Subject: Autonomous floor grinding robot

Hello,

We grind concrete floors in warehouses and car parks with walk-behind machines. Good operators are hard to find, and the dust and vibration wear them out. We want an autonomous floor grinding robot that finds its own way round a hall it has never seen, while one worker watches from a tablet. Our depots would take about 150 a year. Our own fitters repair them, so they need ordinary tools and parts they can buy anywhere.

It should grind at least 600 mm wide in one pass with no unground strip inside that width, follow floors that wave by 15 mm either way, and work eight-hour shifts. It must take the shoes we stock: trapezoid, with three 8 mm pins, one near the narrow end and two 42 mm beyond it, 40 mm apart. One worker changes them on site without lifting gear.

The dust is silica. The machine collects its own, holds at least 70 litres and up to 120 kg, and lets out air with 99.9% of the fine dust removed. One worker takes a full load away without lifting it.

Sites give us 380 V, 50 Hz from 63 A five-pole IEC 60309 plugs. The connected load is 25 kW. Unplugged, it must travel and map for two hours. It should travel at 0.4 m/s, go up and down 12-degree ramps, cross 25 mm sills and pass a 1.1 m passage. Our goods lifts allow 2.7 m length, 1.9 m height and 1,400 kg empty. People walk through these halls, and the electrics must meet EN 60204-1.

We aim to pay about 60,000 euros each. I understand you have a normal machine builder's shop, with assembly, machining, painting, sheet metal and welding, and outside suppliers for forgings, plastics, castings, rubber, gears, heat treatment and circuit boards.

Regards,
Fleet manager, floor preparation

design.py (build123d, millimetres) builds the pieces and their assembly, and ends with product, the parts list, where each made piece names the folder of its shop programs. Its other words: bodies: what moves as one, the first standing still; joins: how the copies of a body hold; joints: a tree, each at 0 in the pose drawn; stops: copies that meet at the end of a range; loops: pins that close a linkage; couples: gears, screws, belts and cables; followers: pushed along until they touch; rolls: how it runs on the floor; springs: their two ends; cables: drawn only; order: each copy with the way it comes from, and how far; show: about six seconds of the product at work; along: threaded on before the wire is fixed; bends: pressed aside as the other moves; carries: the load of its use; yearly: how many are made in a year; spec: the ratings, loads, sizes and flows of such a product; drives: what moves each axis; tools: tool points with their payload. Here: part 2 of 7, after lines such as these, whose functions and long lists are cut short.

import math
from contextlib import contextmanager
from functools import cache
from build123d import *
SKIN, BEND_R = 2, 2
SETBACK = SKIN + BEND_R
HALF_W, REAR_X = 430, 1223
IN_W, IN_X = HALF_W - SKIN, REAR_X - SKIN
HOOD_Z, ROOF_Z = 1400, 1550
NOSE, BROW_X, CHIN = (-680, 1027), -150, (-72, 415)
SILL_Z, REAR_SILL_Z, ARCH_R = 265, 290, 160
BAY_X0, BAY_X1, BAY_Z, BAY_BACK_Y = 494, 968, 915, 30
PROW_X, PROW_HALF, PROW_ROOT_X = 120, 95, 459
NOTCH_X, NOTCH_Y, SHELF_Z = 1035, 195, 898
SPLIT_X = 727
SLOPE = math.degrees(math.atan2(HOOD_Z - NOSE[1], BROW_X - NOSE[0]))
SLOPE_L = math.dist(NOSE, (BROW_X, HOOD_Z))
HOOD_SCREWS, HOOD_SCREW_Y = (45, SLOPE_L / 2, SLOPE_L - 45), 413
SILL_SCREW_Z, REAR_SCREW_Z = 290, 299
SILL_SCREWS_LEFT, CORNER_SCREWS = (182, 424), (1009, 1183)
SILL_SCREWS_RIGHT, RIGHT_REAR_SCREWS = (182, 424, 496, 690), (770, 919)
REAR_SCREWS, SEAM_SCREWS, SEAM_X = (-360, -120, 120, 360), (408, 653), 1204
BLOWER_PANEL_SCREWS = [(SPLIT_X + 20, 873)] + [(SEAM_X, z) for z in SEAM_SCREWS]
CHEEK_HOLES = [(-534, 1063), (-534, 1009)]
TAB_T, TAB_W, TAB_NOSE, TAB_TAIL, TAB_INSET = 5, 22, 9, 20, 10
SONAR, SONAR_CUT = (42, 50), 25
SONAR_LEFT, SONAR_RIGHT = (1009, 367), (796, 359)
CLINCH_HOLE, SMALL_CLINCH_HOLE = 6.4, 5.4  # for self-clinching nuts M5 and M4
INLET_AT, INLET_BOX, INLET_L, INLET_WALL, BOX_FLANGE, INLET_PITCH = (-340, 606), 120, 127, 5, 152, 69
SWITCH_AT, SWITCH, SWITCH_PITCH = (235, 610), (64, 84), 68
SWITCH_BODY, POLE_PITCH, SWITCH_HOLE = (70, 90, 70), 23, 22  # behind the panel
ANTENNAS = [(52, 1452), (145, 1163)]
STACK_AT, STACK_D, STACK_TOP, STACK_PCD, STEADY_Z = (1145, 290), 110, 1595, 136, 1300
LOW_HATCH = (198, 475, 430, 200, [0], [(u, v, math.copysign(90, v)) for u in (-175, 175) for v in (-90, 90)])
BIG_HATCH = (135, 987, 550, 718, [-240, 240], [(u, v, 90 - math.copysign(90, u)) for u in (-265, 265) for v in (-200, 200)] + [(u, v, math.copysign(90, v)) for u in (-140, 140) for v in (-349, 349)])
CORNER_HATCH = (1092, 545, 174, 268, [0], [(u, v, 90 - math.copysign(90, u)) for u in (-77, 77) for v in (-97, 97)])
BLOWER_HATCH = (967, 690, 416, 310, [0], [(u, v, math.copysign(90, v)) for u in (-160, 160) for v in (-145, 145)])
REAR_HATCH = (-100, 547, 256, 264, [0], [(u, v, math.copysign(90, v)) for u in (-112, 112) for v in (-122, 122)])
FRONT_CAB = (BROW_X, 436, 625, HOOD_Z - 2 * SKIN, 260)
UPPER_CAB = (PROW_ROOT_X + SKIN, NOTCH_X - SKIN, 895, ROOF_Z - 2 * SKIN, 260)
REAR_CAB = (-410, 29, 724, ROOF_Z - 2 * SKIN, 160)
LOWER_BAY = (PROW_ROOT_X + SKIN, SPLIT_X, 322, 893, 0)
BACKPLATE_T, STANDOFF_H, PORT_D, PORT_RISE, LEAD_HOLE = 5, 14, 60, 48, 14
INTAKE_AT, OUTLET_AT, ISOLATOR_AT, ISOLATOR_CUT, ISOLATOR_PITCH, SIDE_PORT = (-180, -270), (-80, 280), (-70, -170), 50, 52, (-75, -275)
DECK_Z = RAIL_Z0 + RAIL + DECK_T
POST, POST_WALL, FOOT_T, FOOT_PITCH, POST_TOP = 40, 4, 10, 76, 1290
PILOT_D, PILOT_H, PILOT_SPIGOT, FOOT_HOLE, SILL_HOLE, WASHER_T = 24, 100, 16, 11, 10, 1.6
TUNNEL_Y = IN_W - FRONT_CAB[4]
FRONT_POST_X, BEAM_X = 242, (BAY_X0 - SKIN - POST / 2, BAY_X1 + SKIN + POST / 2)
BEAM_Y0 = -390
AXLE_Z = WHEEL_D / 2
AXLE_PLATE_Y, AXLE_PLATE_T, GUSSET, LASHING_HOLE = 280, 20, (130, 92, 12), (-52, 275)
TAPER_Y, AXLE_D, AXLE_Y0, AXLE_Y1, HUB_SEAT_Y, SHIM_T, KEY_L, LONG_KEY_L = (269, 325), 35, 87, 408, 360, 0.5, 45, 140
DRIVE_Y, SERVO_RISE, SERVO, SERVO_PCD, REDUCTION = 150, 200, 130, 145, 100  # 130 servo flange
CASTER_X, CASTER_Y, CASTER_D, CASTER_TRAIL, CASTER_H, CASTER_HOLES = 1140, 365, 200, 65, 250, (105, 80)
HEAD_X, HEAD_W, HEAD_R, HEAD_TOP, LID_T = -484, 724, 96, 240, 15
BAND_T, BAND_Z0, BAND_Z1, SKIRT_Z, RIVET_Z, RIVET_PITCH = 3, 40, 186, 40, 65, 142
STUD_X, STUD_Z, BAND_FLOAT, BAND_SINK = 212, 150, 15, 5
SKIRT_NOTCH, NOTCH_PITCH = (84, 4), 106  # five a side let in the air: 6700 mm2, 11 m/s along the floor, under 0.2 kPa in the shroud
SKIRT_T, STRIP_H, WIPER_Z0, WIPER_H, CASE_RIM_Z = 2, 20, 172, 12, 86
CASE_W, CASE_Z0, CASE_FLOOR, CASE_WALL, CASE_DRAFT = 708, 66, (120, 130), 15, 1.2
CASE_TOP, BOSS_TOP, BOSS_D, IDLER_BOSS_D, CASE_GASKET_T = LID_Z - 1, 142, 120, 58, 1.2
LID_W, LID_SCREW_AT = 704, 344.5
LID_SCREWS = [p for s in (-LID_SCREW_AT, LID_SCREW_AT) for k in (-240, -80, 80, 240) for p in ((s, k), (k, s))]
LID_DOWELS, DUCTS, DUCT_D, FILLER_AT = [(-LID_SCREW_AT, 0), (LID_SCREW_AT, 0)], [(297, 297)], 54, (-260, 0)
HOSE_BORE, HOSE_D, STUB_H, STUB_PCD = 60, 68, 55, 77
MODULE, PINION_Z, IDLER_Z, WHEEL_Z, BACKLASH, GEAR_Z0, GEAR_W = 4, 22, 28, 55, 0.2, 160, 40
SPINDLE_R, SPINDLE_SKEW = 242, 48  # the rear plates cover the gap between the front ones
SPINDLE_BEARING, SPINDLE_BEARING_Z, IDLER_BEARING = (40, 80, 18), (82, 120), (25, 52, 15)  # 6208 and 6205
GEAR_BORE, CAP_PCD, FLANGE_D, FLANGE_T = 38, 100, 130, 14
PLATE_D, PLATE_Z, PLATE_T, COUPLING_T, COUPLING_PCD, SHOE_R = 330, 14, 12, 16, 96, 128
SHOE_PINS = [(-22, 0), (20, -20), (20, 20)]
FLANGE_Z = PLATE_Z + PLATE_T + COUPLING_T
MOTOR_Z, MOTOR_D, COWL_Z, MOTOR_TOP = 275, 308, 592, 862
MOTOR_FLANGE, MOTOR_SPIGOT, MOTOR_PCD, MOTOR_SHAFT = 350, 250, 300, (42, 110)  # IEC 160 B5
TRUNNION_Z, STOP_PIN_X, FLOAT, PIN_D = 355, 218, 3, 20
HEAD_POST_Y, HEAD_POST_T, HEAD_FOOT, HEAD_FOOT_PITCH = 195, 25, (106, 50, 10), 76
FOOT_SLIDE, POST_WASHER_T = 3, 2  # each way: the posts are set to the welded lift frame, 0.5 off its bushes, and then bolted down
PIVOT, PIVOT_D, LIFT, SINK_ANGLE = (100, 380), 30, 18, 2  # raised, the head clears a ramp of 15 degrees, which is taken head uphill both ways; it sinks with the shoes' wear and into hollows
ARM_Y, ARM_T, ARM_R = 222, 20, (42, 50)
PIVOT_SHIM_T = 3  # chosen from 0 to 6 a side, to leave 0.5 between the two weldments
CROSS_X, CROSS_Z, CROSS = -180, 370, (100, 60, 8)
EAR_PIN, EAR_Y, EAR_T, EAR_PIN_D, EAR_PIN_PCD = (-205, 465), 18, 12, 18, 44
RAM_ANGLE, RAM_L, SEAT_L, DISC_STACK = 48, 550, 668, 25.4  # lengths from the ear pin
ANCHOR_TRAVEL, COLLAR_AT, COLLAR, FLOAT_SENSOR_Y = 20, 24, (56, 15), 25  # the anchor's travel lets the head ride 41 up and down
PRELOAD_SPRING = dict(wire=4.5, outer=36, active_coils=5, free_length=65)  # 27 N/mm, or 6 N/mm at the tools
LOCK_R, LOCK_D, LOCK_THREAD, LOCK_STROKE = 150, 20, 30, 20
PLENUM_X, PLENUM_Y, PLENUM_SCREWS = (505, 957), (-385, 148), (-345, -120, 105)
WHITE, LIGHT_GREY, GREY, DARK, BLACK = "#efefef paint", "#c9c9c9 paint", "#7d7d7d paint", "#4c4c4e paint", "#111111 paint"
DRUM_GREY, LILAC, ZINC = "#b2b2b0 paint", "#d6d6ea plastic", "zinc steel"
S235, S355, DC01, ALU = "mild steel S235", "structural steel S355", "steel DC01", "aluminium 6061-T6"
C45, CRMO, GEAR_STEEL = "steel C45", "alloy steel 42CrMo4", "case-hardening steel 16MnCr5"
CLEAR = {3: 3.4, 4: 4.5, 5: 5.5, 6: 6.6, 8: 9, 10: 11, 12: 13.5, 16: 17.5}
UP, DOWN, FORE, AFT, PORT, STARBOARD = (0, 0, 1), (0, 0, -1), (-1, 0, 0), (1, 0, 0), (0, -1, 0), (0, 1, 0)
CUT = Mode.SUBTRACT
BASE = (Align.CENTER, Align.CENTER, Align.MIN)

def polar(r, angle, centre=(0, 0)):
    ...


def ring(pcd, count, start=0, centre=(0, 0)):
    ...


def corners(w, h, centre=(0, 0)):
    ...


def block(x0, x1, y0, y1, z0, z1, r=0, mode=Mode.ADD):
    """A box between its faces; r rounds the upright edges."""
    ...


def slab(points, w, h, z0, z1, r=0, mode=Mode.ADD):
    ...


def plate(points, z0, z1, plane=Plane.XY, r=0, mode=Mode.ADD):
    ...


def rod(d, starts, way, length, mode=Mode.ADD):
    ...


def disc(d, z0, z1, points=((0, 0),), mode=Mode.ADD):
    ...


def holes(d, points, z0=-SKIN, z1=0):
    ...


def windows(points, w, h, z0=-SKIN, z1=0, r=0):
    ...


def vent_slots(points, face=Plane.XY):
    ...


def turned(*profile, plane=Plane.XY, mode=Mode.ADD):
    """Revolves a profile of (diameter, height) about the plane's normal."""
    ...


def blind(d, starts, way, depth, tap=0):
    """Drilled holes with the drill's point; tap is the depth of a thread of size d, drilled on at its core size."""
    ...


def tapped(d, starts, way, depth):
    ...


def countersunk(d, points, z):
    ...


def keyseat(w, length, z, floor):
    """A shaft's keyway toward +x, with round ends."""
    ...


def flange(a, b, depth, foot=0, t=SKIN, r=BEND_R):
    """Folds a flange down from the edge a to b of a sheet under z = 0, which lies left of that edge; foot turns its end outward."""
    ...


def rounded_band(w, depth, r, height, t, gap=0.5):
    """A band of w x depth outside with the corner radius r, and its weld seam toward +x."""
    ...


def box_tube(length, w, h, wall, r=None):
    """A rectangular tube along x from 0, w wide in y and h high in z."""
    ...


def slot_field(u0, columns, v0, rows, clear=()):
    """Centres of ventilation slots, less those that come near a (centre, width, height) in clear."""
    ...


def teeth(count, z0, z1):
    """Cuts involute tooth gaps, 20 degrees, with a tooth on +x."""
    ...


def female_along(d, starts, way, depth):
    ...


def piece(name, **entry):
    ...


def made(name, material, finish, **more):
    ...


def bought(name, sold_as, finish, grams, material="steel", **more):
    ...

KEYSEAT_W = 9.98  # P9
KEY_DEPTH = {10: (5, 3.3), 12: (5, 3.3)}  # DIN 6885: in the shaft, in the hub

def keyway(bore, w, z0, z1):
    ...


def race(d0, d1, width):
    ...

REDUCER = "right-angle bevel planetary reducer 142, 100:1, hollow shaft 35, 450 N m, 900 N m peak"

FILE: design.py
@bought("Reducer output", REDUCER, "steel", 2500)
def make_reducer_output():
    with BuildPart() as part:
        turned((AXLE_D, AXLE_Y0 - 1), (55, AXLE_Y0 - 1), (55, TAPER_Y[0] - 3), (AXLE_D, TAPER_Y[0] - 3))
        keyway(AXLE_D, 10, AXLE_Y0 - 1, TAPER_Y[0])
    return part.part


@bought("Reducer input", REDUCER, "steel", 900)
def make_reducer_input():
    with BuildPart() as part:
        rod(40, [(27.6, 0, DRIVE_Y)], AFT, SERVO_RISE - 37.6)
        rod(48, [(100, 0, DRIVE_Y)], AFT, 12)
        rod(22, [(SERVO_RISE, 0, DRIVE_Y)], FORE, 58, CUT)
        block(SERVO_RISE - 58, SERVO_RISE, -3, 3, DRIVE_Y, DRIVE_Y + 13.8, mode=CUT)
    return part.part


SERVO_MOTOR = "servo motor 130 flange, 48 V 1.5 kW, 3000 rpm, 4.8 N m, with safety encoder and 24 V spring brake with latching hand release"

SERVO_SOCKETS = [(84, -18, 172), (84, 18, 172)]


@bought("Servo stator", SERVO_MOTOR, "#202022 paint", 7200)
def make_servo_stator():
    with BuildPart() as part:
        slab([(0, 0)], SERVO, SERVO, 0, 12, 8)
        disc(110, -5, 0)
        plate([polar(65 / math.cos(math.pi / 8), 22.5 + 45 * k) for k in range(8)], 12, 150)
        disc(120, 150, 195)  # brake
        block(-70, -58, -6, 6, 165, 245, 2)  # its release lever, reached through the low hatch; drawn fixed
        disc(84, 195, 225)  # encoder
        rod(24, [(40, y, z) for _, y, z in SERVO_SOCKETS], AFT, SERVO_SOCKETS[0][0] - 40)  # power with brake, and feedback
        holes(CLEAR[8], ring(SERVO_PCD, 4, 45), 0, 12)
        holes(16, ring(SERVO_PCD, 4, 45), 12, 225)
        holes(22.1, [(0, 0)], -5, 190)
        holes(66, [(0, 0)], 24, 136)
    return part.part


@bought("Servo rotor", SERVO_MOTOR, "steel", 2300)
def make_servo_rotor():
    with BuildPart() as part:
        disc(22, -55, 189)
        disc(65, 24.1, 135.9)
        block(-3, 3, 0, 13.5, -50, -14)  # its key
    return part.part


# ---------------------------------------------------------------- casters
CASTER = "swivel caster 200 x 50, nylon wheel, 500 kg, with brake pedal"


@bought("Caster top", CASTER, LILAC, 1300)
def make_caster_top():
    with BuildPart() as part:
        slab([(0, 0)], 140, 110, -6, 0, 10)
        disc(92, -16, -6)
        disc(24, -32, -16)
        disc(36, -36, -32)
        holes(CLEAR[10], corners(*CASTER_HOLES), -6)
    return part.part


@bought("Caster fork", CASTER, LILAC, 2200)
def make_caster_fork():
    with BuildPart() as part:
        axle = CASTER_D / 2 - CASTER_H
        disc(88, -31.9, -16.1)
        for y in (-36, 30):
            plate([(-36, -26), (26, -26), (30, -78), (CASTER_TRAIL + 22, axle + 8), (CASTER_TRAIL + 4, axle - 24), (-30, -92)], -y - 6, -y, Plane.XZ, 5)
            plate([(-20, -44), (-62, -52), (-84, -92), (-80, -122), (-48, -118), (-16, -84)], -y - 6, -y, Plane.XZ, 5)  # brake pedal
        plate([(-62, -53), (-83, -92), (-80, -120), (-75, -119), (-78, -93), (-58, -55)], -31, 31, Plane.XZ)
        rod(20, [(CASTER_TRAIL, -36, axle)], STARBOARD, 72)
        for y in (-36, 36):
            rod(26, [(CASTER_TRAIL, y, axle)], (0, y, 0), 6)
            rod(14, [(-8, y, -62)], (0, y, 0), 4)
        holes(24.1, [(0, 0)], -32, -16)
    return part.part


@bought("Caster wheel", CASTER, LILAC, 1700, "PA6")
def make_caster_wheel():
    with BuildPart() as part:
        half = [(20.1, 29.8), (56, 29.8), (60, 14), (146, 14), (152, 25), (CASTER_D - 12, 25), (CASTER_D, 19)]
        turned(*half, *[(d, -z) for d, z in half[::-1]])
    return part.part


# ---------------------------------------------------------------- grinding head: about the motor's axis, z from the floor
def meet(a, ra, b, rb, side):
    """The point at ra from a and rb from b."""
    span = math.dist(a, b)
    return polar(ra, math.degrees(math.atan2(b[1] - a[1], b[0] - a[0]) + side * math.acos((ra**2 + span**2 - rb**2) / (2 * ra * span))), a)


def meshed(driver, turn, count, at, driven):
    """The angle at which a gear at that place meshes with its driver."""
    line = math.degrees(math.atan2(at[1] - driver[1], at[0] - driver[0]))
    return (line + 180 + 180 / driven - (turn - line) * count / driven) % (360 / driven)


SPINDLES = ring(2 * SPINDLE_R, 4, SPINDLE_SKEW)
IDLERS, IDLER_TURN, SPINDLE_TURN = [], [], []
for _first, _next in (SPINDLES[:2], SPINDLES[2:]):
    _inner = meet((0, 0), MODULE * (PINION_Z + IDLER_Z) / 2, _first, MODULE * (IDLER_Z + WHEEL_Z) / 2, 1)
    _outer = meet(_inner, MODULE * IDLER_Z, _next, MODULE * (IDLER_Z + WHEEL_Z) / 2, -1)
    IDLERS += [_inner, _outer]
    IDLER_TURN.append(meshed((0, 0), 0, PINION_Z, _inner, IDLER_Z))
    IDLER_TURN.append(meshed(_inner, IDLER_TURN[-1], IDLER_Z, _outer, IDLER_Z))
    SPINDLE_TURN += [meshed(_inner, IDLER_TURN[-2], IDLER_Z, _first, WHEEL_Z), meshed(_outer, IDLER_TURN[-1], IDLER_Z, _next, WHEEL_Z)]
GEAR_Z1 = GEAR_Z0 + GEAR_W
BEARING_TOP = SPINDLE_BEARING_Z[1] + SPINDLE_BEARING[2]
SEAL_Z, SEAL_SEAT, SPINDLE_HOLE, SPINDLE_CORE = SPINDLE_BEARING_Z[0] - 10, 68, 54, 44
STUD_DEPTH, SPINDLE_KEY_Z = 30, GEAR_Z0 + 14
IDLER_FOOT_Z, SPINDLE_SEAT, IDLER_SEAT, IDLER_SHANK = BOSS_TOP - STUD_DEPTH - 12, SPINDLE_BEARING[0] + 0.02, IDLER_BEARING[0] - 0.02, IDLER_BEARING[0] + 0.05  # m5, g6 and a press fit
DRAINS = ring(560, 4)  # M10 x 1; the casting stands on their pillars, screwed to its fixture
CASE_PARTING = sum(CASE_FLOOR) / 2
CASE_R = HEAD_R - (HEAD_W - CASE_W) / 2
STUD_FACE = CASE_W / 2 - 0.4
HEAD_POSTS = [(x, s * (HEAD_POST_Y + HEAD_POST_T / 2)) for x in (0, STOP_PIN_X) for s in (-1, 1)]
HEAD_FOOT_SCREWS = [(x + s * HEAD_FOOT_PITCH / 2, y) for x, y in HEAD_POSTS for s in (-1, 1)]
STUB_SCREWS = ring(STUB_PCD, 2, -45, DUCTS[0])
CAP_SCREWS = [p for at in SPINDLES for p in ring(CAP_PCD, 3, 0, at)]


def oil_room():
    """The outline of the room for the gears; the dust duct's boss stands in its right rear corner."""
    side = CASE_W - 2 * CASE_WALL - 4
    with BuildSketch() as room:
        RectangleRounded(side - 24, side - 24, CASE_R - CASE_WALL - 12)
        with Locations(*DUCTS):
            Circle(DUCT_D / 2 + 22, mode=CUT)
        offset(amount=12)
    return room.sketch


def drafted(outline, z0, z1, draft):
    """The outline at z0, narrowing toward z1."""
    prism = extrude(outline, amount=abs(z1 - z0), dir=UP, taper=draft, mode=Mode.PRIVATE)
    add(Pos(0, 0, z0) * (prism if z1 > z0 else prism.mirror(Plane.XY)))


@cache
def case_casting(stock=0):
    """The gear case as cast, with stock on the faces that are milled."""
    with BuildPart() as part:
        with BuildSketch(mode=Mode.PRIVATE) as outline:
            RectangleRounded(CASE_W, CASE_W, CASE_R)
        for height in (CASE_TOP + stock, CASE_RIM_Z):
            drafted(outline.sketch, CASE_PARTING, height, CASE_DRAFT)
        with BuildPart(mode=CUT) as above:
            drafted(oil_room(), CASE_TOP + 4, CASE_FLOOR[1], 1.5)
            fillet(above.faces().sort_by(Axis.Z)[0].edges(), 5)
        with BuildPart(mode=CUT) as below:
            with BuildSketch(Plane.XY.offset(CASE_Z0 - 1)):
                RectangleRounded(CASE_W - 20, CASE_W - 20, CASE_R - 10)
            extrude(amount=CASE_FLOOR[0] - CASE_Z0 + 1, taper=1.5)
            fillet(below.faces().sort_by(Axis.Z)[-1].edges(), 5)
        for places, d, low_d, z0 in ((SPINDLES, BOSS_D, 104, CASE_Z0), (IDLERS, IDLER_BOSS_D, 54, IDLER_FOOT_Z)):
            for x, y in places:
                turned((0, z0), (low_d - 4, z0), (low_d, CASE_FLOOR[0] - 5), (low_d + 4, CASE_FLOOR[0] - 1.5), (low_d + 11, CASE_FLOOR[0]), (d + 11, CASE_FLOOR[1]), (d + 4, CASE_FLOOR[1] + 1.5), (d, CASE_FLOOR[1] + 5),
                       (d - 0.5, BOSS_TOP), *([(d - 0.7, BOSS_TOP + stock)] if stock else []), (0, BOSS_TOP + stock), plane=Plane(origin=(x, y, 0)))
        for x, y in DRAINS:
            turned((0, CASE_Z0), (16, CASE_Z0), (18, CASE_FLOOR[0] - 4), (20, CASE_FLOOR[0] - 1), (25, CASE_FLOOR[0]), (0, CASE_FLOOR[0]), plane=Plane(origin=(x, y, 0)))
        for x, y in corners(2 * STUD_X, CASE_W - 2 * CASE_WALL - 2):  # pads keep the shroud studs' holes out of the oil
            turned((0, CASE_FLOOR[1]), (34, CASE_FLOOR[1]), (27, CASE_FLOOR[1] + 1.5), (24, CASE_FLOOR[1] + 5), (23, STUD_Z + 8), (17, STUD_Z + 11), (0, STUD_Z + 11), plane=Plane(origin=(x, y, 0)))
        for x, y in SPINDLES:
            turned((0, CASE_Z0), (SPINDLE_CORE + 4, CASE_Z0), (SPINDLE_CORE, CASE_PARTING), (SPINDLE_CORE + 14, CASE_PARTING + 1), (SPINDLE_CORE + 26, CASE_PARTING + 6), (SPINDLE_CORE + 28, BOSS_TOP + 4), (0, BOSS_TOP + 4), plane=Plane(origin=(x, y, 0)), mode=CUT)
        turned((0, 110), (DUCT_D - 3, 110), (DUCT_D - 4, CASE_PARTING), (DUCT_D, CASE_TOP + 4), (0, CASE_TOP + 4), plane=Plane(origin=(*DUCTS[0], 0)), mode=CUT)
    return part.part


@made("Gear case", "aluminium A356", BLACK)
def make_gear_case():
    casting = case_casting()
    with BuildPart() as part:
        add(casting)
        holes(SPINDLE_BEARING[1], SPINDLES, SPINDLE_BEARING_Z[0], BOSS_TOP)
        holes(SEAL_SEAT, SPINDLES, SEAL_Z, BOSS_TOP)
        holes(SPINDLE_HOLE, SPINDLES, CASE_Z0, BOSS_TOP)
        holes(IDLER_BEARING[0], IDLERS, BOSS_TOP - STUD_DEPTH, BOSS_TOP)
        holes(CLEAR[8], IDLERS, IDLER_FOOT_Z, BOSS_TOP)
        holes(9, DRAINS, CASE_Z0, CASE_FLOOR[1])
        holes(10, DRAINS, CASE_Z0, CASE_Z0 + 10)
        tapped(6, [(x, y, BOSS_TOP) for x, y in CAP_SCREWS], DOWN, 15)
        tapped(6, [(x, y, CASE_TOP) for x, y in LID_SCREWS], DOWN, 17)
        blind(5.98, [(x, y, CASE_TOP) for x, y in LID_DOWELS], DOWN, 16)
        for s in (-1, 1):
            tapped(8, [(x, s * CASE_W / 2, STUD_Z) for x in (-STUD_X, STUD_X)], (0, -s, 0), 16)
    return part.part


@made("Case gasket", "rubber NBR", "black rubber")  # drawn free; the lid squeezes it to 1
def make_case_gasket():
    with BuildPart() as part:
        slab([(0, 0)], LID_W - 1, LID_W - 1, 0, CASE_GASKET_T, CASE_R - 2)
        extrude(oil_room(), amount=2, mode=CUT)
        holes(CLEAR[6], LID_SCREWS + LID_DOWELS, 0, 2)
        holes(DUCT_D, DUCTS, 0, 2)
    return part.part


@made("Case lid", S235, BLACK)
def make_case_lid():
    with BuildPart() as part:
        slab([(0, 0)], LID_W, LID_W, 0, LID_T, CASE_R - 1.5)
        for d, points in ((MOTOR_SPIGOT + 10, [(0, 0)]), (16, [FILLER_AT]), (10, HEAD_FOOT_SCREWS), (DUCT_D, DUCTS), (CLEAR[6], LID_SCREWS), (6.02, LID_DOWELS)):
            holes(d, points, 0, LID_T)
        countersunk(6, LID_SCREWS, LID_T)
        tapped(5, [(x, y, LID_T) for x, y in STUB_SCREWS], DOWN, 8)
    return part.part


SEAL_REBATE = (MOTOR_SPIGOT + 8, 2.3)  # for an O-ring of 3, squeezed by 23%


@made("Motor ring", S355, BLACK)
def make_motor_ring():
    with BuildPart() as part:
        h, spigot, register, floor = MOTOR_Z - HEAD_TOP, MOTOR_SPIGOT + 9.8, MOTOR_SPIGOT + 0.04, MOTOR_Z - HEAD_TOP - SEAL_REBATE[1]
        turned((MOTOR_SPIGOT - 10, -6), (spigot - 2, -6), (spigot, -5), (spigot, 0), (MOTOR_FLANGE + 4, 0), (MOTOR_FLANGE + 4, h - 1), (MOTOR_FLANGE + 2, h),
               (SEAL_REBATE[0], h), (SEAL_REBATE[0], floor), (register + 0.6, floor), (register, floor - 0.3), (register, h - 7), (MOTOR_SPIGOT - 10, h - 7))
        holes(16, ring(MOTOR_PCD, 4, 45), 0, h)
    return part.part


piece("Motor seal", bought=f"ORING {MOTOR_SPIGOT}x3", material="rubber NBR")(lambda: Torus(MOTOR_SPIGOT / 2 + 1.5, 1.5))


@made("Spindle", CRMO, "steel")
def make_spindle():
    with BuildPart() as part:
        top, d, seat, back = GEAR_Z1 - 1, GEAR_BORE - 0.02, SPINDLE_SEAT, FLANGE_Z + FLANGE_T
        turned((0, FLANGE_Z), (FLANGE_D - 2, FLANGE_Z), (FLANGE_D, FLANGE_Z + 1), (FLANGE_D, back), (50, back), (50, SPINDLE_BEARING_Z[0] - 1.5), (49, SPINDLE_BEARING_Z[0]), (seat, SPINDLE_BEARING_Z[0]),
               (seat, BEARING_TOP - 2), (d, BEARING_TOP - 1), (d, top - 1), (d - 2, top), (0, top))
        tapped(12, [(0, 0, top)], DOWN, 24)
        holes(10, ring(COUPLING_PCD, 3), FLANGE_Z, back)
        holes(25, ring(COUPLING_PCD, 3, 60), FLANGE_Z, back)  # the sleeves that are screwed to the plate rock in these
        keyseat(KEYSEAT_W, KEY_L, SPINDLE_KEY_Z, GEAR_BORE / 2 - KEY_DEPTH[10][0])
    return part.part


def spacer(d0, d1, length):
    with BuildPart() as part:
        turned((d0, 0), (d1 - 0.6, 0), (d1, 0.3), (d1, length - 0.3), (d1 - 0.6, length), (d0, length))
    return part.part


BEARING_GAP = SPINDLE_BEARING_Z[1] - SPINDLE_BEARING_Z[0] - SPINDLE_BEARING[2]
IDLER_GAP, IDLER_BORE = GEAR_W - 2 * IDLER_BEARING[2], IDLER_BEARING[1] - 0.025  # N7


@made("Inner spacer", S355, "steel")
def make_inner_spacer():
    return spacer(SPINDLE_BEARING[0] + 0.2, 49, BEARING_GAP)


@made("Outer spacer", S355, "steel")
def make_outer_spacer():
    return spacer(71, SPINDLE_BEARING[1] - 0.2, BEARING_GAP)


@made("Idler spacer", S355, "steel")
def make_idler_spacer():
    return spacer(IDLER_BEARING[0] + 0.2, 31, IDLER_GAP)


@made("Bearing cap", ALU, "aluminium")
def make_bearing_cap():
    with BuildPart() as part:
        spigot, low = SPINDLE_BEARING[1] - 0.1, BEARING_TOP - BOSS_TOP
        turned((70, low), (spigot - 1, low), (spigot, low + 0.5), (spigot, 0), (BOSS_D - 4, 0), (BOSS_D - 4, 7), (BOSS_D - 6, 8), (70, 8))
        holes(CLEAR[6], ring(CAP_PCD, 3), 0, 8)
    return part.part


def tip_d(count):
    return MODULE * (count + 2)


@made("Spindle gear", GEAR_STEEL, "steel")
def make_spindle_gear():
    with BuildPart() as part:
        turned((GEAR_BORE + 1, BEARING_TOP), (52, BEARING_TOP), (52, BEARING_TOP + 3), (62, BEARING_TOP + 8), (62, GEAR_Z0), (tip_d(WHEEL_Z), GEAR_Z0), (tip_d(WHEEL_Z), GEAR_Z1), (GEAR_BORE, GEAR_Z1), (GEAR_BORE, BEARING_TOP + 0.5))
        keyway(GEAR_BORE, 10, BEARING_TOP, GEAR_Z1)
        teeth(WHEEL_Z, GEAR_Z0, GEAR_Z1)
    return part.part


@made("Idler gear", GEAR_STEEL, "steel")
def make_idler_gear():
    with BuildPart() as part:
        d, w = IDLER_BORE, IDLER_BEARING[2]
        turned((d + 1, 0), (tip_d(IDLER_Z), 0), (tip_d(IDLER_Z), GEAR_W), (d + 1, GEAR_W), (d, GEAR_W - 0.5), (d, GEAR_W - w), (46, GEAR_W - w), (46, w), (d, w), (d, 0.5))
        teeth(IDLER_Z, 0, GEAR_W)
    return part.part


PINION_TOP, PINION_HUB_D, PINION_WASHER_T, SHAFT_THREAD_L = 236, 70, 6, 36


@made("Pinion", GEAR_STEEL, "steel")
def make_pinion():
    with BuildPart() as part:
        bore = MOTOR_SHAFT[0] + 0.02
        turned((bore, GEAR_Z0 - 2), (tip_d(PINION_Z), GEAR_Z0 - 2), (tip_d(PINION_Z), GEAR_Z1 + 2), (PINION_HUB_D, GEAR_Z1 + 2), (PINION_HUB_D, PINION_TOP - 1), (PINION_HUB_D - 2, PINION_TOP), (bore + 2, PINION_TOP), (bore, PINION_TOP - 1))
        keyway(MOTOR_SHAFT[0], 12, GEAR_Z0 - 2, PINION_TOP)
        teeth(PINION_Z, GEAR_Z0 - 2, GEAR_Z1 + 2)
    return part.part


@made("Pinion spacer", S355, "steel")  # between the pinion and the shoulder of the motor's shaft
def make_pinion_spacer():
    return spacer(MOTOR_SHAFT[0] + 0.1, 52, MOTOR_Z - PINION_TOP)


@made("Pinion washer", S355, "steel")
def make_pinion_washer():
    with BuildPart() as part:
        disc(60, 0, PINION_WASHER_T)
        holes(CLEAR[16], [(0, 0)], 0, PINION_WASHER_T)
    return part.part


IDLER_ABUTMENT = 32  # a 6205 asks for 30.6 at least


@made("Idler stud", CRMO, "steel")
def make_idler_stud():
    with BuildPart() as part:
        d, low, top = IDLER_SEAT, BOSS_TOP - STUD_DEPTH + 1, GEAR_Z1 - 1
        turned((0, low), (d - 2, low), (IDLER_SHANK, low + 2), (IDLER_SHANK, BOSS_TOP), (38, BOSS_TOP), (38, GEAR_Z0 - 6), (IDLER_ABUTMENT, GEAR_Z0 - 3), (IDLER_ABUTMENT, GEAR_Z0), (d, GEAR_Z0), (d, top - 1), (d - 2, top), (0, top))
        tapped(10, [(0, 0, top)], DOWN, 20)
        tapped(8, [(0, 0, low)], UP, 16)
    return part.part


bought("Idler washer", "hardened heavy washer 10.5 x 32 x 4", ZINC, 22)(lambda: race(10.5, IDLER_ABUTMENT, 4))


@bought("Plate coupling", "flexible disc coupling 130, polyurethane with six steel sleeves on 96, 250 N m", "#b4471c plastic", 520)
def make_plate_coupling():
    with BuildPart() as part:
        disc(130, 2, COUPLING_T - 2)
        disc(20, 0, COUPLING_T, ring(COUPLING_PCD, 6))
        holes(10.5, ring(COUPLING_PCD, 6), 0, COUPLING_T)
        holes(40, [(0, 0)], 0, COUPLING_T)
    return part.part


SHOE_ANGLES = (60, 180, 300)


@made("Tool plate", S355, ZINC)
def make_tool_plate():
    with BuildPart() as part:
        disc(PLATE_D, 0, PLATE_T)
        holes(20, [(0, 0)], 0, PLATE_T)
        holes(34, ring(COUPLING_PCD, 3), 0, PLATE_T)  # the sleeves that are screwed to the spindle rock in these
        holes(10, ring(COUPLING_PCD, 3, 60), 0, PLATE_T)
        holes(25.2, [polar(SHOE_R, a) for a in SHOE_ANGLES], 0, PLATE_T)
        holes(8.2, [polar(v, a + 90, polar(SHOE_R + u, a)) for a in SHOE_ANGLES for u, v in SHOE_PINS], 0, PLATE_T)
        with BuildSketch():
            with PolarLocations(118, 3):
                RectangleRounded(56, 16, 3)
        extrude(amount=PLATE_T, mode=CUT)
    return part.part


@bought("Diamond shoe", "trapezoid diamond grinding shoe, two round segments, 30 grit, three pins", "#2c2c30 paint", 260)
def make_diamond_shoe():
    with BuildPart() as part:
        plate([(-34, -22), (33, -36), (33, 36), (-34, 22)], 8, PLATE_Z, r=4)
        disc(28, 0, 8, [(21, -14), (-12, 6)])
        disc(8, PLATE_Z, PLATE_Z + 8, SHOE_PINS)
    return part.part


piece("Shoe magnet", bought="MAGNET 25x10")(lambda: Cylinder(12.5, 10, align=BASE))
GRINDING_MOTOR = "inverter motor IEC 160 V1, 18.5 kW 380 V, 1460 rpm, oil-tight flange, separately fed fan"
BOX_GLAND, FAN_GLAND, BOX_ENTRY, TYPE_PLATE = (-198, -75, 425), (-198, -45, 728), (-215, 20, 352), (6, 56, 508, 550)


@bought("Motor stator", GRINDING_MOTOR, DARK, 105000)
def make_motor_stator():
    with BuildPart() as part:
        core = 256
        turned((0, MOTOR_Z - 5), (MOTOR_SPIGOT, MOTOR_Z - 5), (MOTOR_SPIGOT, MOTOR_Z), (MOTOR_FLANGE, MOTOR_Z), (MOTOR_FLANGE, MOTOR_Z + 15), (core - 20, MOTOR_Z + 15), (core - 20, MOTOR_Z + 35),
               (core, MOTOR_Z + 45), (core, COWL_Z), (MOTOR_D, COWL_Z), (MOTOR_D, MOTOR_TOP), (0, MOTOR_TOP))
        fillet(part.edges().sort_by(Axis.Z)[-1], 28)
        block(-176, -120, -58, 58, 365, 490)
        block(-246, -172, -75, 75, 352, 502, 5)  # terminal box
        block(-256, -246, -79, 79, 348, 508, 3)
        rod(10, [(-256, y, z) for y, z in corners(134, 136, (0, 428))], FORE, 3)  # its lid's screws
        block(-166, -140, -50, 50, 678, 778, 3)
        block(-228, -166, -45, 45, 686, 770, 4)  # the fan's terminal box
        rod(36, [BOX_GLAND], PORT, 8)
        rod(28, [BOX_GLAND], PORT, 24)
        rod(32, [BOX_ENTRY], DOWN, 10)  # the motor cable's gland
        rod(9, [(*polar(MOTOR_D / 2 - 1, 225), COWL_Z + 22)], (-1, -1, 0), 4)
        rod(9, [(*polar(MOTOR_D / 2 - 1, 135), COWL_Z + 22)], (-1, 1, 0), 4)
        block(TYPE_PLATE[0], TYPE_PLATE[1], -MOTOR_D / 2, -core / 2 + 8, *TYPE_PLATE[2:])  # type plate, on a pad among the fins
        rod(6, [(x, -MOTOR_D / 2, z) for x in (TYPE_PLATE[0] + 6, TYPE_PLATE[1] - 6) for z in (TYPE_PLATE[2] + 6, TYPE_PLATE[3] - 6)], PORT, 1.5)
        for d in (70, 120, 170, 220):  # fan guard
            turned((d, MOTOR_TOP), (d + 14, MOTOR_TOP), (d + 14, MOTOR_TOP - 3), (d, MOTOR_TOP - 3), mode=CUT)
        holes(19, ring(MOTOR_PCD, 4, 45), MOTOR_Z, MOTOR_Z + 15)
        holes(45.1, [(0, 0)], MOTOR_Z - 5, 640)
        holes(70, [(0, 0)], MOTOR_Z - 5, MOTOR_Z + 3)
        holes(166, [(0, 0)], 340, 570)
        with Locations(*[Rot(0, 0, q + a) * Pos(MOTOR_D / 2 - 16, 0, MOTOR_Z + 50) for q in range(0, 360, 90) for a in range(-35, 36, 7)]):
            Box(30, 6, COWL_Z - MOTOR_Z - 50, align=BASE)  # cooling fins, with a gap over each flange bolt
    return part.part


PINION_KEY_Z = 200


@bought("Motor rotor", GRINDING_MOTOR, "steel", 38000, threads=female_along(16, [(0, 0, MOTOR_Z - MOTOR_SHAFT[1])], UP, SHAFT_THREAD_L))
def make_motor_rotor():
    with BuildPart() as part:
        d, low = MOTOR_SHAFT[0], MOTOR_Z - MOTOR_SHAFT[1]
        turned((0, low), (d - 2, low), (d, low + 1), (d, MOTOR_Z), (45, MOTOR_Z), (45, 340.1), (165, 340.1), (165, 569.9), (45, 569.9), (45, 639), (0, 639))
        holes(16, [(0, 0)], low, low + SHAFT_THREAD_L)  # centre hole DIN 332 DS M16
        keyseat(12, 56, PINION_KEY_Z, d / 2 - KEY_DEPTH[12][0])
    return part.part


@bought("Fan gland", GRINDING_MOTOR, "nickel", 40, "brass")
def make_fan_gland():
    with BuildPart() as part:
        plate(ring(38, 6), 0, 7)
        turned((10, 7), (28, 7), (28, 16), (20, 22), (10, 22))
    return part.part


@bought("Oil plug", "breather and filler plug M16 x 1.5 with sealing ring", "brass", 45, "brass", threads=[{"male": True, "d": 16, "pitch": 1.5, "from": [0, 0, 0], "to": [0, 0, -12]}])  # 15 L of oil reach the gears
def make_oil_plug():
    with BuildPart() as part:
        disc(16, -12, 0)
        plate(ring(26, 6), 0, 8)
        disc(18, 8, 14)
    return part.part


@bought("Drain plug", "taper screw plug DIN 906 M10 x 1", ZINC, 4, threads=[{"male": True, "d": 10, "pitch": 1, "from": [0, 0, 0], "to": [0, 0, -8]}])
def make_drain_plug():
    with BuildPart() as part:
        disc(10, -8, 0)
        plate(ring(5.8, 6), -4, 0, mode=CUT)
    return part.part


@made("Hose stub", ALU, GREY)
def make_hose_stub():
    with BuildPart() as part:
        turned((DUCT_D, 0), (88, 0), (88, 6), (HOSE_BORE, 6), (HOSE_BORE, STUB_H - 3), (HOSE_BORE - 2, STUB_H), (DUCT_D, STUB_H))
        holes(CLEAR[5], ring(STUB_PCD, 2), 0, 6)
    return part.part


@made("Head foot", S355, GREY)
def make_head_foot():
    with BuildPart() as part:
        slab([(0, 0)], HEAD_FOOT[0], HEAD_FOOT[1], 0, HEAD_FOOT[2], 6)
        with BuildSketch():
            with Locations(*ring(HEAD_FOOT_PITCH, 2)):
                SlotCenterToCenter(2 * FOOT_SLIDE, CLEAR[10], rotation=90)
        extrude(amount=HEAD_FOOT[2], mode=CUT)
    return part.part


@made("Head post", S355, GREY)
def make_head_post():
    with BuildPart() as part:
        low = HEAD_TOP + HEAD_FOOT[2] - TRUNNION_Z
        with BuildSketch():
            with BuildLine():
                Polyline((-25, 0), (-22, low), (22, low), (25, 0))
                ThreePointArc((25, 0), (0, 25), (-25, 0))
            make_face()
        extrude(amount=HEAD_POST_T / 2, both=True)
        holes(PIN_D, [(0, 0)], -HEAD_POST_T, HEAD_POST_T)
    return part.part


SWAP_GRIP = ARM_Y + ARM_T - HEAD_POST_Y + 0.2
EAR_GRIP = 2 * (EAR_Y + EAR_T)


@made("Swap pin", CRMO, ZINC)
def make_swap_pin():
    with BuildPart() as part:
        d, end = PIN_D - 0.05, -SWAP_GRIP - 14
        turned((0, end), (d - 4, end), (d, end + 3), (d, 0), (30, 0), (30, 5), (28, 6), (0, 6))
        rod(6.2, [(-d, 0, -SWAP_GRIP - 3.5)], AFT, 2 * d, CUT)  # for the linch pin
    return part.part


@made("Actuator pin", CRMO, ZINC)
def make_actuator_pin():
    with BuildPart() as part:
        d, end = EAR_PIN_D - 0.05, 0.2 - EAR_GRIP
        turned((0, end), (d - 2, end), (d, end + 1), (d, 0), (30, 0), (30, 5), (28, 6), (0, 6))
        tapped(12, [(0, 0, end)], UP, 24)
    return part.part


EAR_PIN_SCREWS, EAR_FLANGE = ring(EAR_PIN_PCD, 4, 45), (58, 6)


@made("Ear pin", CRMO, ZINC)
def make_ear_pin():
    with BuildPart() as part:
        d, (rim, t) = EAR_PIN_D - 0.05, EAR_FLANGE
        turned((0, -EAR_GRIP - 1), (d - 2, -EAR_GRIP - 1), (d, -EAR_GRIP), (d, 0), (rim, 0), (rim, t - 1), (rim - 2, t), (0, t))
        holes(CLEAR[5], EAR_PIN_SCREWS, 0, t)
    return part.part


@bought("Linch pin", "spring linch pin clip DIN 11023, 6 x 40", ZINC, 12)
def make_linch_pin():
    with BuildPart() as part:
        rod(6, [(-20, 0, 0)], AFT, 34)
        block(PIN_D / 2 + 0.1, 20, -6, 6, -3, 3)
    return part.part

BAND_RIVETS = [(k * RIVET_PITCH, RIVET_Z) for k in (-1.5, -0.5, 0.5, 1.5)]


def on_four_sides(points, half):
    """For each side of a square: the way out, and the points (along, height) on it."""
    return [((*polar(1, a), 0), [(*polar(u, a + 90, polar(half, a)), z) for u, z in points]) for a in range(0, 360, 90)]


@made("Shroud", S235, "#606062 paint")
def make_shroud():
    with BuildPart() as part:
        rounded_band(HEAD_W, HEAD_W, HEAD_R, BAND_Z1 - BAND_Z0, BAND_T)
        for way, points in on_four_sides(BAND_RIVETS, HEAD_W / 2 - BAND_T):
            rod(4.2, [(x, y, z - BAND_Z0) for x, y, z in points], way, BAND_T, CUT)
        with BuildSketch(Plane.XZ):
            with Locations(*[(x, STUD_Z - BAND_Z0 - (BAND_FLOAT - BAND_SINK) / 2) for x in (-STUD_X, STUD_X)]):
                SlotCenterToCenter(BAND_FLOAT + BAND_SINK - 1, 11, rotation=90)
        extrude(amount=HEAD_W, both=True, mode=CUT)
    return part.part


@bought("Skirt", "rubber dust skirt profile 76 high with a notched foot, 2.7 m, vulcanised to a ring", "#c6c6c8 plastic", 1500, "rubber EPDM")
def make_skirt():
    with BuildPart() as part:
        inner = HEAD_W - 2 * BAND_T
        slab([(0, 0)], HEAD_W + 8, HEAD_W + 8, 0, SKIRT_Z, HEAD_R + 4)
        slab([(0, 0)], inner, inner, SKIRT_Z, RIVET_Z + 11, HEAD_R - BAND_T)
        slab([(0, 0)], inner - 2 * SKIRT_T, inner - 2 * SKIRT_T, 0, RIVET_Z + 11, HEAD_R - BAND_T - SKIRT_T, CUT)
        for way, points in on_four_sides(BAND_RIVETS, inner / 2 - SKIRT_T):
            rod(4.2, points, way, SKIRT_T, CUT)
        slab([(k * NOTCH_PITCH, 0) for k in range(-2, 3)], SKIRT_NOTCH[0], 2 * HEAD_W, 0, SKIRT_NOTCH[1], mode=CUT)
        slab([(0, k * NOTCH_PITCH) for k in range(-2, 3)], 2 * HEAD_W, SKIRT_NOTCH[0], 0, SKIRT_NOTCH[1], mode=CUT)
    return part.part


@made("Skirt strip", DC01, ZINC)  # the rivets clamp the skirt between this and the shroud
def make_skirt_strip():
    with BuildPart() as part:
        inset = BAND_T + SKIRT_T
        rounded_band(HEAD_W - 2 * inset, HEAD_W - 2 * inset, HEAD_R - inset, STRIP_H, SKIN)
        for way, points in on_four_sides([(u, STRIP_H / 2) for u, _ in BAND_RIVETS], HEAD_W / 2 - inset - SKIN):
            rod(4.2, points, way, SKIN, CUT)
    return part.part


@bought("Shroud wiper", "self-adhesive felt wiper strip 12 x 6, 2.7 m", "#202020 plastic", 45, "felt")  # closes the slot between the shroud and the gear case
def make_shroud_wiper():
    with BuildPart() as part:
        for inset, mode in ((BAND_T, Mode.ADD), (BAND_T + 6.2, CUT)):
            slab([(0, 0)], HEAD_W - 2 * inset, HEAD_W - 2 * inset, 0, WIPER_H, HEAD_R - inset, mode)
    return part.part


@bought("Shroud stud", "shoulder screw 10 x 10, M8, low head", "blackened steel", 16, threads=[{"male": True, "d": 8, "pitch": 1.25, "from": [0, 0, 0], "to": [0, 0, -13]}])
def make_shroud_stud():
    with BuildPart() as part:
        turned((0, -13), (8, -13), (8, 0), (10, 0), (10, 10), (16, 10), (16, 12), (14, 13), (0, 13))
        plate(ring(5.8, 6), 9, 13, mode=CUT)
    return part.part


# ---------------------------------------------------------------- lift
BOSS_L = AXLE_PLATE_Y - ARM_Y - PIVOT_SHIM_T - 2
RAM_WAY = polar(1, RAM_ANGLE)
RAM_TOP = polar(RAM_L, RAM_ANGLE, EAR_PIN)
ARM_ANGLE = math.degrees(math.atan2(TRUNNION_Z - PIVOT[1], HEAD_X - PIVOT[0]))
LOCK_HOLE, LOCK_AT = polar(LOCK_R, ARM_ANGLE, PIVOT), polar(LOCK_R, ARM_ANGLE - LIFT, PIVOT)


@made("Lift arm", S355, GREY)
def make_lift_arm():
    with BuildPart() as part:
        with BuildSketch():
            with BuildLine():
                a, b = (HEAD_X, TRUNNION_Z), PIVOT
                line, flare = math.degrees(math.atan2(b[1] - a[1], b[0] - a[0])), math.degrees(math.asin((ARM_R[1] - ARM_R[0]) / math.dist(a, b)))
                top, low = line + 90 + flare, line - 90 - flare
                ThreePointArc(polar(ARM_R[0], top, a), polar(ARM_R[0], 180, a), polar(ARM_R[0], low, a))
                ThreePointArc(polar(ARM_R[1], top, b), polar(ARM_R[1], 0, b), polar(ARM_R[1], low, b))
                for side in (top, low):
                    Line(polar(ARM_R[0], side, a), polar(ARM_R[1], side, b))
            make_face()
            half = FLOAT - math.degrees(0.525 / STOP_PIN_X)
            SlotArc(Edge.make_three_point_arc(*[polar(STOP_PIN_X, k * half, a) for k in (-1, 0, 1)]), PIN_D + 1, mode=CUT)
        extrude(amount=ARM_T)
        holes(25, [a], 0, ARM_T)
        holes(58.4, [b], 0, ARM_T)
        holes(LOCK_D + 3, [LOCK_HOLE], 0, ARM_T)
    return part.part


@made("Pivot boss", S355, GREY)
def make_pivot_boss():
    with BuildPart() as part:
        turned((36, 0), (56, 0), (58, 1), (58, BOSS_L - 1), (56, BOSS_L), (37, BOSS_L), (36, BOSS_L - 0.5))
    return part.part


def bush(bore, d, length, rim, rim_t):
    """A flanged bush, its flange on z = 0."""
    with BuildPart() as part:
        turned((bore, -length), (d, -length), (d, 0), (rim, 0), (rim, rim_t), (bore, rim_t))
    return part.part


# The bores are drawn as sold: pressing closes them by 0.04 and the pins' zinc takes 0.02, which leaves 0.05 to 0.06
bought("Pivot bush", "flanged graphite-plugged bronze bush 30 x 36 x 50", "bronze", 150, "bronze")(lambda: bush(PIVOT_D + 0.12, 36.04, 48, 46, 1.5))
bought("Trunnion bush", "flanged graphite-plugged bronze bush 20 x 25 x 21", "bronze", 40, "bronze")(lambda: bush(PIN_D + 0.06, 25.04, ARM_T - 1, 34, 1.5))
bought("Pivot shim", "hardened shim washer DIN 988 30 x 42, 3 thick, of a set from 0.5 to 3", "steel", 16)(lambda: race(PIVOT_D + 0.2, 42, PIVOT_SHIM_T))
PIVOT_HALF = AXLE_PLATE_Y + AXLE_PLATE_T


@made("Pivot shaft", C45, ZINC)
def make_pivot_shaft():
    with BuildPart() as part:
        disc(PIVOT_D, -PIVOT_HALF, PIVOT_HALF)
        tapped(12, [(0, 0, -PIVOT_HALF)], UP, 24)
        tapped(12, [(0, 0, PIVOT_HALF)], DOWN, 24)
    return part.part


LIFT_LOCK = "index bolt 20, hardened, M30 x 2, stroke 20, with a detent at both ends"  # one in each arm holds the raised head for tool changes and transport
LOCK_L = PIVOT_HALF - ARM_Y - ARM_T - 4


@bought("Lock body", LIFT_LOCK, "blackened steel", 260, threads=[{"male": True, "d": LOCK_THREAD, "pitch": 2, "from": [0, 0, 0], "to": [0, 0, -LOCK_L]}])
def make_lock_body():
    with BuildPart() as part:
        disc(LOCK_THREAD, -LOCK_L, 0)
        plate(ring(41.5, 6), 0, 14)
        holes(LOCK_D + 0.1, [(0, 0)], -LOCK_L, 14)
    return part.part


@bought("Lock bolt", LIFT_LOCK, "steel", 290)
def make_lock_bolt():
    with BuildPart() as part:
        knob = 14 + LOCK_STROKE
        turned((0, -LOCK_L), (LOCK_D - 4, -LOCK_L), (LOCK_D, 2 - LOCK_L), (LOCK_D, knob), (28, knob), (28, knob + 8), (42, knob + 12), (42, knob + 18), (34, knob + 22), (0, knob + 22))
    return part.part


@made("Lift tube", S355, GREY)
def make_lift_tube():
    with BuildPart() as part:
        box_tube(2 * ARM_Y, *CROSS)
    return part.part


@made("Lift ear", S355, GREY)
def make_lift_ear():
    with BuildPart() as part:
        top, front = CROSS_Z + CROSS[1] / 2, CROSS_X - CROSS[0] / 2
        with BuildSketch():
            with BuildLine():
                Polyline(polar(34, 145, EAR_PIN), (front - 45, top + 12), (front - 45, top), (front, top - 40), (front, top), (front + CROSS[0], top), (front + CROSS[0], top + 12), polar(34, 40, EAR_PIN))
                ThreePointArc(polar(34, 40, EAR_PIN), polar(34, 90, EAR_PIN), polar(34, 145, EAR_PIN))
            make_face()
        extrude(amount=EAR_T)
        holes(EAR_PIN_D, [EAR_PIN], 0, EAR_T)
        holes(5, ring(EAR_PIN_PCD, 4, 45, EAR_PIN), 0, EAR_T)
    return part.part


ACTUATOR = "linear actuator 48 V 250 W, self-locking screw with safety nut, rod keyed against turning, 15 kN, 30 kN static, 5 mm/s, stroke 125, with potentiometer, limit switches and hand crank drive"
ROD_KEY = (8, 21)  # width, and reach from the axis: it takes the screw's torque, since the eye bolt can turn in its bush


@bought("Actuator case", ACTUATOR, "#55585a paint", 10500)
def make_actuator_case():
    with BuildPart() as part:
        disc(60, 220, RAM_L - 100)
        block(-38, 125, -38, 38, RAM_L - 105, RAM_L - 35, 30)  # gear housing
        disc(76, RAM_L - 255, RAM_L - 105, [(85, 0)])  # motor
        disc(16, RAM_L - 267, RAM_L - 255, [(85, 20)])  # socket
        plate(ring(11.5, 6, 0, (85, -8)), RAM_L - 267, RAM_L - 255)  # for the hand crank
        block(-22, 22, -EAR_Y - EAR_T, EAR_Y + EAR_T, RAM_L - 35, RAM_L)
        rod(44, [(0, -EAR_Y - EAR_T, RAM_L)], STARBOARD, EAR_GRIP)
        block(-25, 25, -11.2, 11.2, RAM_L - 26, RAM_L + 25, mode=CUT)
        rod(EAR_PIN_D, [(0, -40, RAM_L)], STARBOARD, 80, CUT)
        holes(34.1, [(0, 0)], 220, RAM_L - 70)
        windows([(ROD_KEY[1] / 2, 0)], ROD_KEY[1] + 0.2, ROD_KEY[0] + 0.1, 310, RAM_L - 70)
    return part.part


@bought("Actuator rod", ACTUATOR, "#9fb08c paint", 2000)
def make_actuator_rod():
    with BuildPart() as part:
        disc(34, 30, 370)
        slab([(ROD_KEY[1] / 2, 0)], ROD_KEY[1], ROD_KEY[0], 330, 370)
        block(-15, 15, 0.4 - EAR_Y, EAR_Y - 0.4, 0, 32)
        rod(44, [(0, 0.4 - EAR_Y, 0)], STARBOARD, 2 * EAR_Y - 0.8)
        rod(EAR_PIN_D + 0.02, [(0, -40, 0)], STARBOARD, 80, CUT)
    return part.part


@bought("Eye bolt", "eye bolt DIN 444 B M20 x 200, 8.8", ZINC, 600, threads=[{"male": True, "d": 20, "pitch": 2.5, "from": [0, 0, 148], "to": [0, 0, 200]}])
def make_eye_bolt():
    with BuildPart() as part:
        disc(20, 12, 200)
        rod(40, [(0, -11, 0)], STARBOARD, 22)
        rod(EAR_PIN_D + 0.02, [(0, -20, 0)], STARBOARD, 40, CUT)
    return part.part


@bought("Spring stack", "disc spring stack DIN 2093, 4 pairs of 50 x 20.4 x 2.5, 18 kN at 4 of travel", "blackened steel", 257, "spring steel")  # cushions the raised head
def make_spring_stack():
    with BuildPart() as part:
        steps = [DISC_STACK * k / 4 for k in range(5)]
        turned((20.4, 0), *[(50 if k % 2 == 0 else 44, z) for k, z in enumerate(steps)], (20.4, DISC_STACK))
    return part.part


SEAT_TUBE, SEAT_BORE, SEAT_LEAD = (80, 40, 6), 25, (60, 6)
SEAT_FACES = (SEAT_L - SEAT_TUBE[1] / 2, SEAT_L + SEAT_TUBE[1] / 2)
SPRING_FOOT = RAM_L + COLLAR_AT + COLLAR[1]
PRELOAD_FITTED = SEAT_FACES[0] - SPRING_FOOT


@made("Spring seat", S355, LIGHT_GREY)
def make_spring_seat():
    with BuildPart() as part:
        box_tube(2 * (TUNNEL_Y - POST), *SEAT_TUBE)
        holes(SEAT_BORE, [(TUNNEL_Y - POST, 0)], -30, 30)
        holes(8, [(TUNNEL_Y - POST + FLOAT_SENSOR_Y, 0)], -30, 0)
        rod(10, [(TUNNEL_Y - POST + SEAT_LEAD[0], 0, SEAT_LEAD[1])], PORT, SEAT_TUBE[0], CUT)  # the sensor's lead
    return part.part


bought("Anchor bush", "graphite-plugged bronze bush 20 x 25 x 40", "bronze", 60, "bronze")(lambda: race(20.1, SEAT_BORE + 0.04, SEAT_TUBE[1]))


@made("Preload spring", "spring steel", "blackened steel")  # takes up the lift's play, and adds a little to the head's weight
def make_preload_spring():
    return race(PRELOAD_SPRING["outer"] - 2 * PRELOAD_SPRING["wire"], PRELOAD_SPRING["outer"], PRELOAD_FITTED)


@bought("Spring collar", "slit clamp collar 20 x 56 x 15 with its screw, a shaft clip", "blackened steel", 240)
def make_spring_collar():
    with BuildPart() as part:
        disc(COLLAR[0], 0, COLLAR[1])
        holes(20, [(0, 0)], 0, COLLAR[1])
        windows([(0, -COLLAR[0] / 2)], 1.5, COLLAR[0], 0, COLLAR[1])
    return part.part


@bought("Float sensor", "distance sensor M8 x 1, 20 to 80, 24 V, 0 to 10 V", "nickel", 15, "brass", threads=[{"male": True, "d": 8, "pitch": 1, "from": [0, 0, 0], "to": [0, 0, -12]}])  # reads the collar
def make_float_sensor():
    with BuildPart() as part:
        disc(8, -12, 14)
        plate(ring(11.5, 6), 0, 6)
    return part.part


# ---------------------------------------------------------------- upper frame
BEAM_L = TUNNEL_Y - BEAM_Y0


@made("Post", S235, WHITE)
def make_post():
    with BuildPart() as part:
        box_tube(POST_TOP - DECK_Z - FOOT_T, POST, POST, POST_WALL)
        rod(5.5, [(60, POST / 2, 0)], PORT, 5, CUT)  # vent
    return part.part


@made("Post foot", S235, WHITE)
def make_post_foot():
    with BuildPart() as part:
        slab([(0, 0)], FOOT_PITCH + 26, POST, 0, FOOT_T, 4)
        holes(FOOT_HOLE, ring(FOOT_PITCH, 2), 0, FOOT_T)
        holes(PILOT_D + 1, [(0, 0)], 0, FOOT_T)
    return part.part


@made("Filter beam", S235, WHITE)
def make_filter_beam():
    with BuildPart() as part:
        block(0, BEAM_L, -POST / 2, POST / 2, -POST / 2, POST / 2)
        tapped(8, [(y - BEAM_Y0, 0, POST / 2) for y in PLENUM_SCREWS], DOWN, 16)
    return part.part


@made("Frame tie", S235, WHITE)
def make_frame_tie():
    with BuildPart() as part:
        box_tube(BEAM_X[0] - FRONT_POST_X, POST, POST, POST_WALL)
    return part.part


@made("Tab", S235, WHITE)  # welded behind the skin, for the hatches' and the roof's screws, as the doors' keepers and for their stays
def make_tab():
    with BuildPart() as part:
        block(-TAB_NOSE, TAB_TAIL, -TAB_W / 2, TAB_W / 2, -TAB_T, 0, 1.5)
        holes(5, [(0, 0)], -TAB_T)
    return part.part


# ---------------------------------------------------------------- skin: each panel lies under z = 0, seen from outside
def on_slope(s, under=0):
    """The point s up the hood's slope from the nose, and so far under its face."""
    return polar(under, SLOPE - 90, polar(s, SLOPE, NOSE))


def opening(hatch):
    windows([hatch[:2]], hatch[2], hatch[3], r=1)


def side_panel(rear):
    """The cheek, the wheel arch and the sill; rear is the rest of the outline, from the sill round to the brow."""
    chin_slope = math.degrees(math.atan2(CHIN[1] - NOSE[1], CHIN[0] - NOSE[0]))
    tip = polar(SKIN / math.sin(math.radians(SLOPE - chin_slope)), chin_slope, NOSE)
    start, end = 28, SLOPE_L - 14
    plate([tip, CHIN, (CHIN[0], SILL_Z), *rear, on_slope(SLOPE_L - 1.5, SKIN), on_slope(end + 3, SKIN), on_slope(end + 3, SKIN + SETBACK + 1), on_slope(end, SKIN + SETBACK + 1), on_slope(end, SKIN + SETBACK),
           on_slope(start, SKIN + SETBACK), on_slope(start, SKIN + SETBACK + 1), on_slope(start - 3, SKIN + SETBACK + 1), on_slope(start - 3, SKIN)], -SKIN, 0)
    flange(on_slope(end, SKIN + SETBACK), on_slope(start, SKIN + SETBACK), 28)
    holes(2 * ARCH_R, [(0, AXLE_Z)])
    holes(CLEAR[5], CHEEK_HOLES)
    rod(CLINCH_HOLE, [(*on_slope(s, SKIN), HOOD_SCREW_Y - HALF_W) for s in HOOD_SCREWS], (*polar(1, SLOPE - 90), 0), SKIN, CUT)
    opening(LOW_HATCH)


@made("Left panel", S355, WHITE)
def make_left_panel():
    with BuildPart() as part:
        x0, x1, z0, z1, _ = FRONT_CAB
        side_panel([(BAY_X0, SILL_Z), (BAY_X0, ROOF_Z - SKIN), (PROW_ROOT_X + 1, ROOF_Z - SKIN), (PROW_ROOT_X + 1, z1 + SKIN), (x1, z1 + SKIN), (x1, z0), (x0, z0)])
        holes(SILL_HOLE, [(x, SILL_SCREW_Z) for x in SILL_SCREWS_LEFT])
        holes(LEAD_HOLE, [CAMERA_LEAD])
    return part.part


@made("Right panel", S355, WHITE)
def make_right_panel():
    with BuildPart() as part:
        x0, x1, z0, z1, _ = LOWER_BAY
        side_panel([(x1, SILL_Z), (x1, z0), (x0, z0), (x0, HOOD_Z - SKIN), (BROW_X + 2, HOOD_Z - SKIN)])
        holes(SILL_HOLE, [(x, SILL_SCREW_Z) for x in SILL_SCREWS_RIGHT])
        opening(BIG_HATCH)
        mirror(about=Plane.YZ, mode=Mode.REPLACE)
    return part.part


@made("Corner panel", DC01, WHITE)
def make_corner_panel():
    with BuildPart() as part:
        block(BAY_X1, REAR_X, REAR_SILL_Z, ROOF_Z - SKIN, -SKIN, 0)
        opening(CORNER_HATCH)
        holes(SILL_HOLE, [(x, REAR_SCREW_Z) for x in CORNER_SCREWS])
        holes(CLEAR[5], [(SEAM_X, z) for z in SEAM_SCREWS])
        holes(SONAR_CUT, [SONAR_LEFT])
    return part.part


@made("Blower panel", S355, WHITE)
def make_blower_panel():
    with BuildPart() as part:
        x0, z1, top = SPLIT_X + SETBACK, SHELF_Z - SETBACK, UPPER_CAB[2]
        shelf = (NOTCH_X + 1, IN_X - 3)
        plate([(SPLIT_X, SILL_Z), (BAY_X1, SILL_Z), (BAY_X1, REAR_SILL_Z), (REAR_X, REAR_SILL_Z), (REAR_X, z1), (shelf[0], z1), (shelf[0], z1 - 1), (shelf[0] - 3, z1 - 1), (shelf[0] - 3, top), (x0, top),
               (x0, DECK_Z), (SPLIT_X, DECK_Z)], -SKIN, 0)
        flange((x0, top - 6), (x0, DECK_Z + 4), 40)  # the lower door shuts against this
        flange((shelf[1], z1), (shelf[0], z1), HALF_W - NOTCH_Y)  # the silencer stands on this
        depth = STACK_AT[1] - HALF_W
        rod(66, [(STACK_AT[0], SHELF_Z, depth)], PORT, SKIN, CUT)
        block(STACK_AT[0] - 33, STACK_AT[0] + 33, SHELF_Z - SKIN, SHELF_Z, NOTCH_Y - HALF_W, depth, mode=CUT)  # the panel draws off past the pipe
        rod(CLINCH_HOLE, [(u, SHELF_Z, w) for u, w in ring(STACK_PCD, 4, 45, (STACK_AT[0], depth))], PORT, SKIN, CUT)
        opening(BLOWER_HATCH)
        holes(SILL_HOLE, [(x, SILL_SCREW_Z) for x in RIGHT_REAR_SCREWS] + [(x, REAR_SCREW_Z) for x in CORNER_SCREWS])
        holes(CLEAR[5], BLOWER_PANEL_SCREWS)
        holes(SONAR_CUT, [SONAR_RIGHT])
        mirror(about=Plane.YZ, mode=Mode.REPLACE)
        vent_slots([(-x, z) for x, z in slot_field(790, 7, 340, 8, [(SONAR_RIGHT, *SONAR)])])
    return part.part


SWITCH_SCREWS, ISOLATOR_SCREWS = ring(SWITCH_PITCH, 2, 90), corners(ISOLATOR_PITCH, ISOLATOR_PITCH)
BOX_FLANGE_SCREWS = [(i * INLET_PITCH, k * INLET_PITCH) for i in (-1, 0, 1) for k in (-1, 0, 1) if i or k]


@made("Rear panel", S355, WHITE)
def make_rear_panel():
    with BuildPart() as part:
        y0, y1, z0, z1, _ = REAR_CAB
        edge, notch, top = IN_W - SETBACK, NOTCH_Y - SETBACK, ROOF_Z - SKIN
        plate([(-edge, REAR_SILL_Z), (edge, REAR_SILL_Z), (edge, SHELF_Z), (notch, SHELF_Z), (notch, top), (y1, top), (y1, z0), (y0, z0), (y0, top), (-edge, top)], -SKIN, 0)
        flange((-edge, z0 - 6), (-edge, DECK_Z + 4), 32)
        flange((edge, DECK_Z + 4), (edge, SHELF_Z - 8), 32)
        flange((notch, SHELF_Z + 3), (notch, top), REAR_X - NOTCH_X)
        for s in (-1, 1):
            rod(CLINCH_HOLE, [(s * IN_W, z, SEAM_X - REAR_X) for z in SEAM_SCREWS], (-s, 0, 0), SKIN, CUT)
        opening(REAR_HATCH)
        holes(SILL_HOLE, [(y, REAR_SCREW_Z) for y in REAR_SCREWS])
        holes(PORT_D, [INLET_AT])
        holes(SMALL_CLINCH_HOLE, shifted(BOX_FLANGE_SCREWS, *INLET_AT))
        rod(CLEAR[6], [(NOTCH_Y, STEADY_Z, STACK_AT[0] - REAR_X)], FORE, SKIN, CUT)  # holds the silencer
        holes(SWITCH_HOLE, [SWITCH_AT])
        holes(CLEAR[5], shifted(SWITCH_SCREWS, *SWITCH_AT))
        holes(12.2, ANTENNAS)
        vent_slots(slot_field(-370, 7, 335, 9, [(REAR_HATCH[:2], REAR_HATCH[2], REAR_HATCH[3] + 16), (INLET_AT, BOX_FLANGE, BOX_FLANGE)]) + slot_field(85, 6, 335, 23, [(SWITCH_AT, *SWITCH)]))
    return part.part
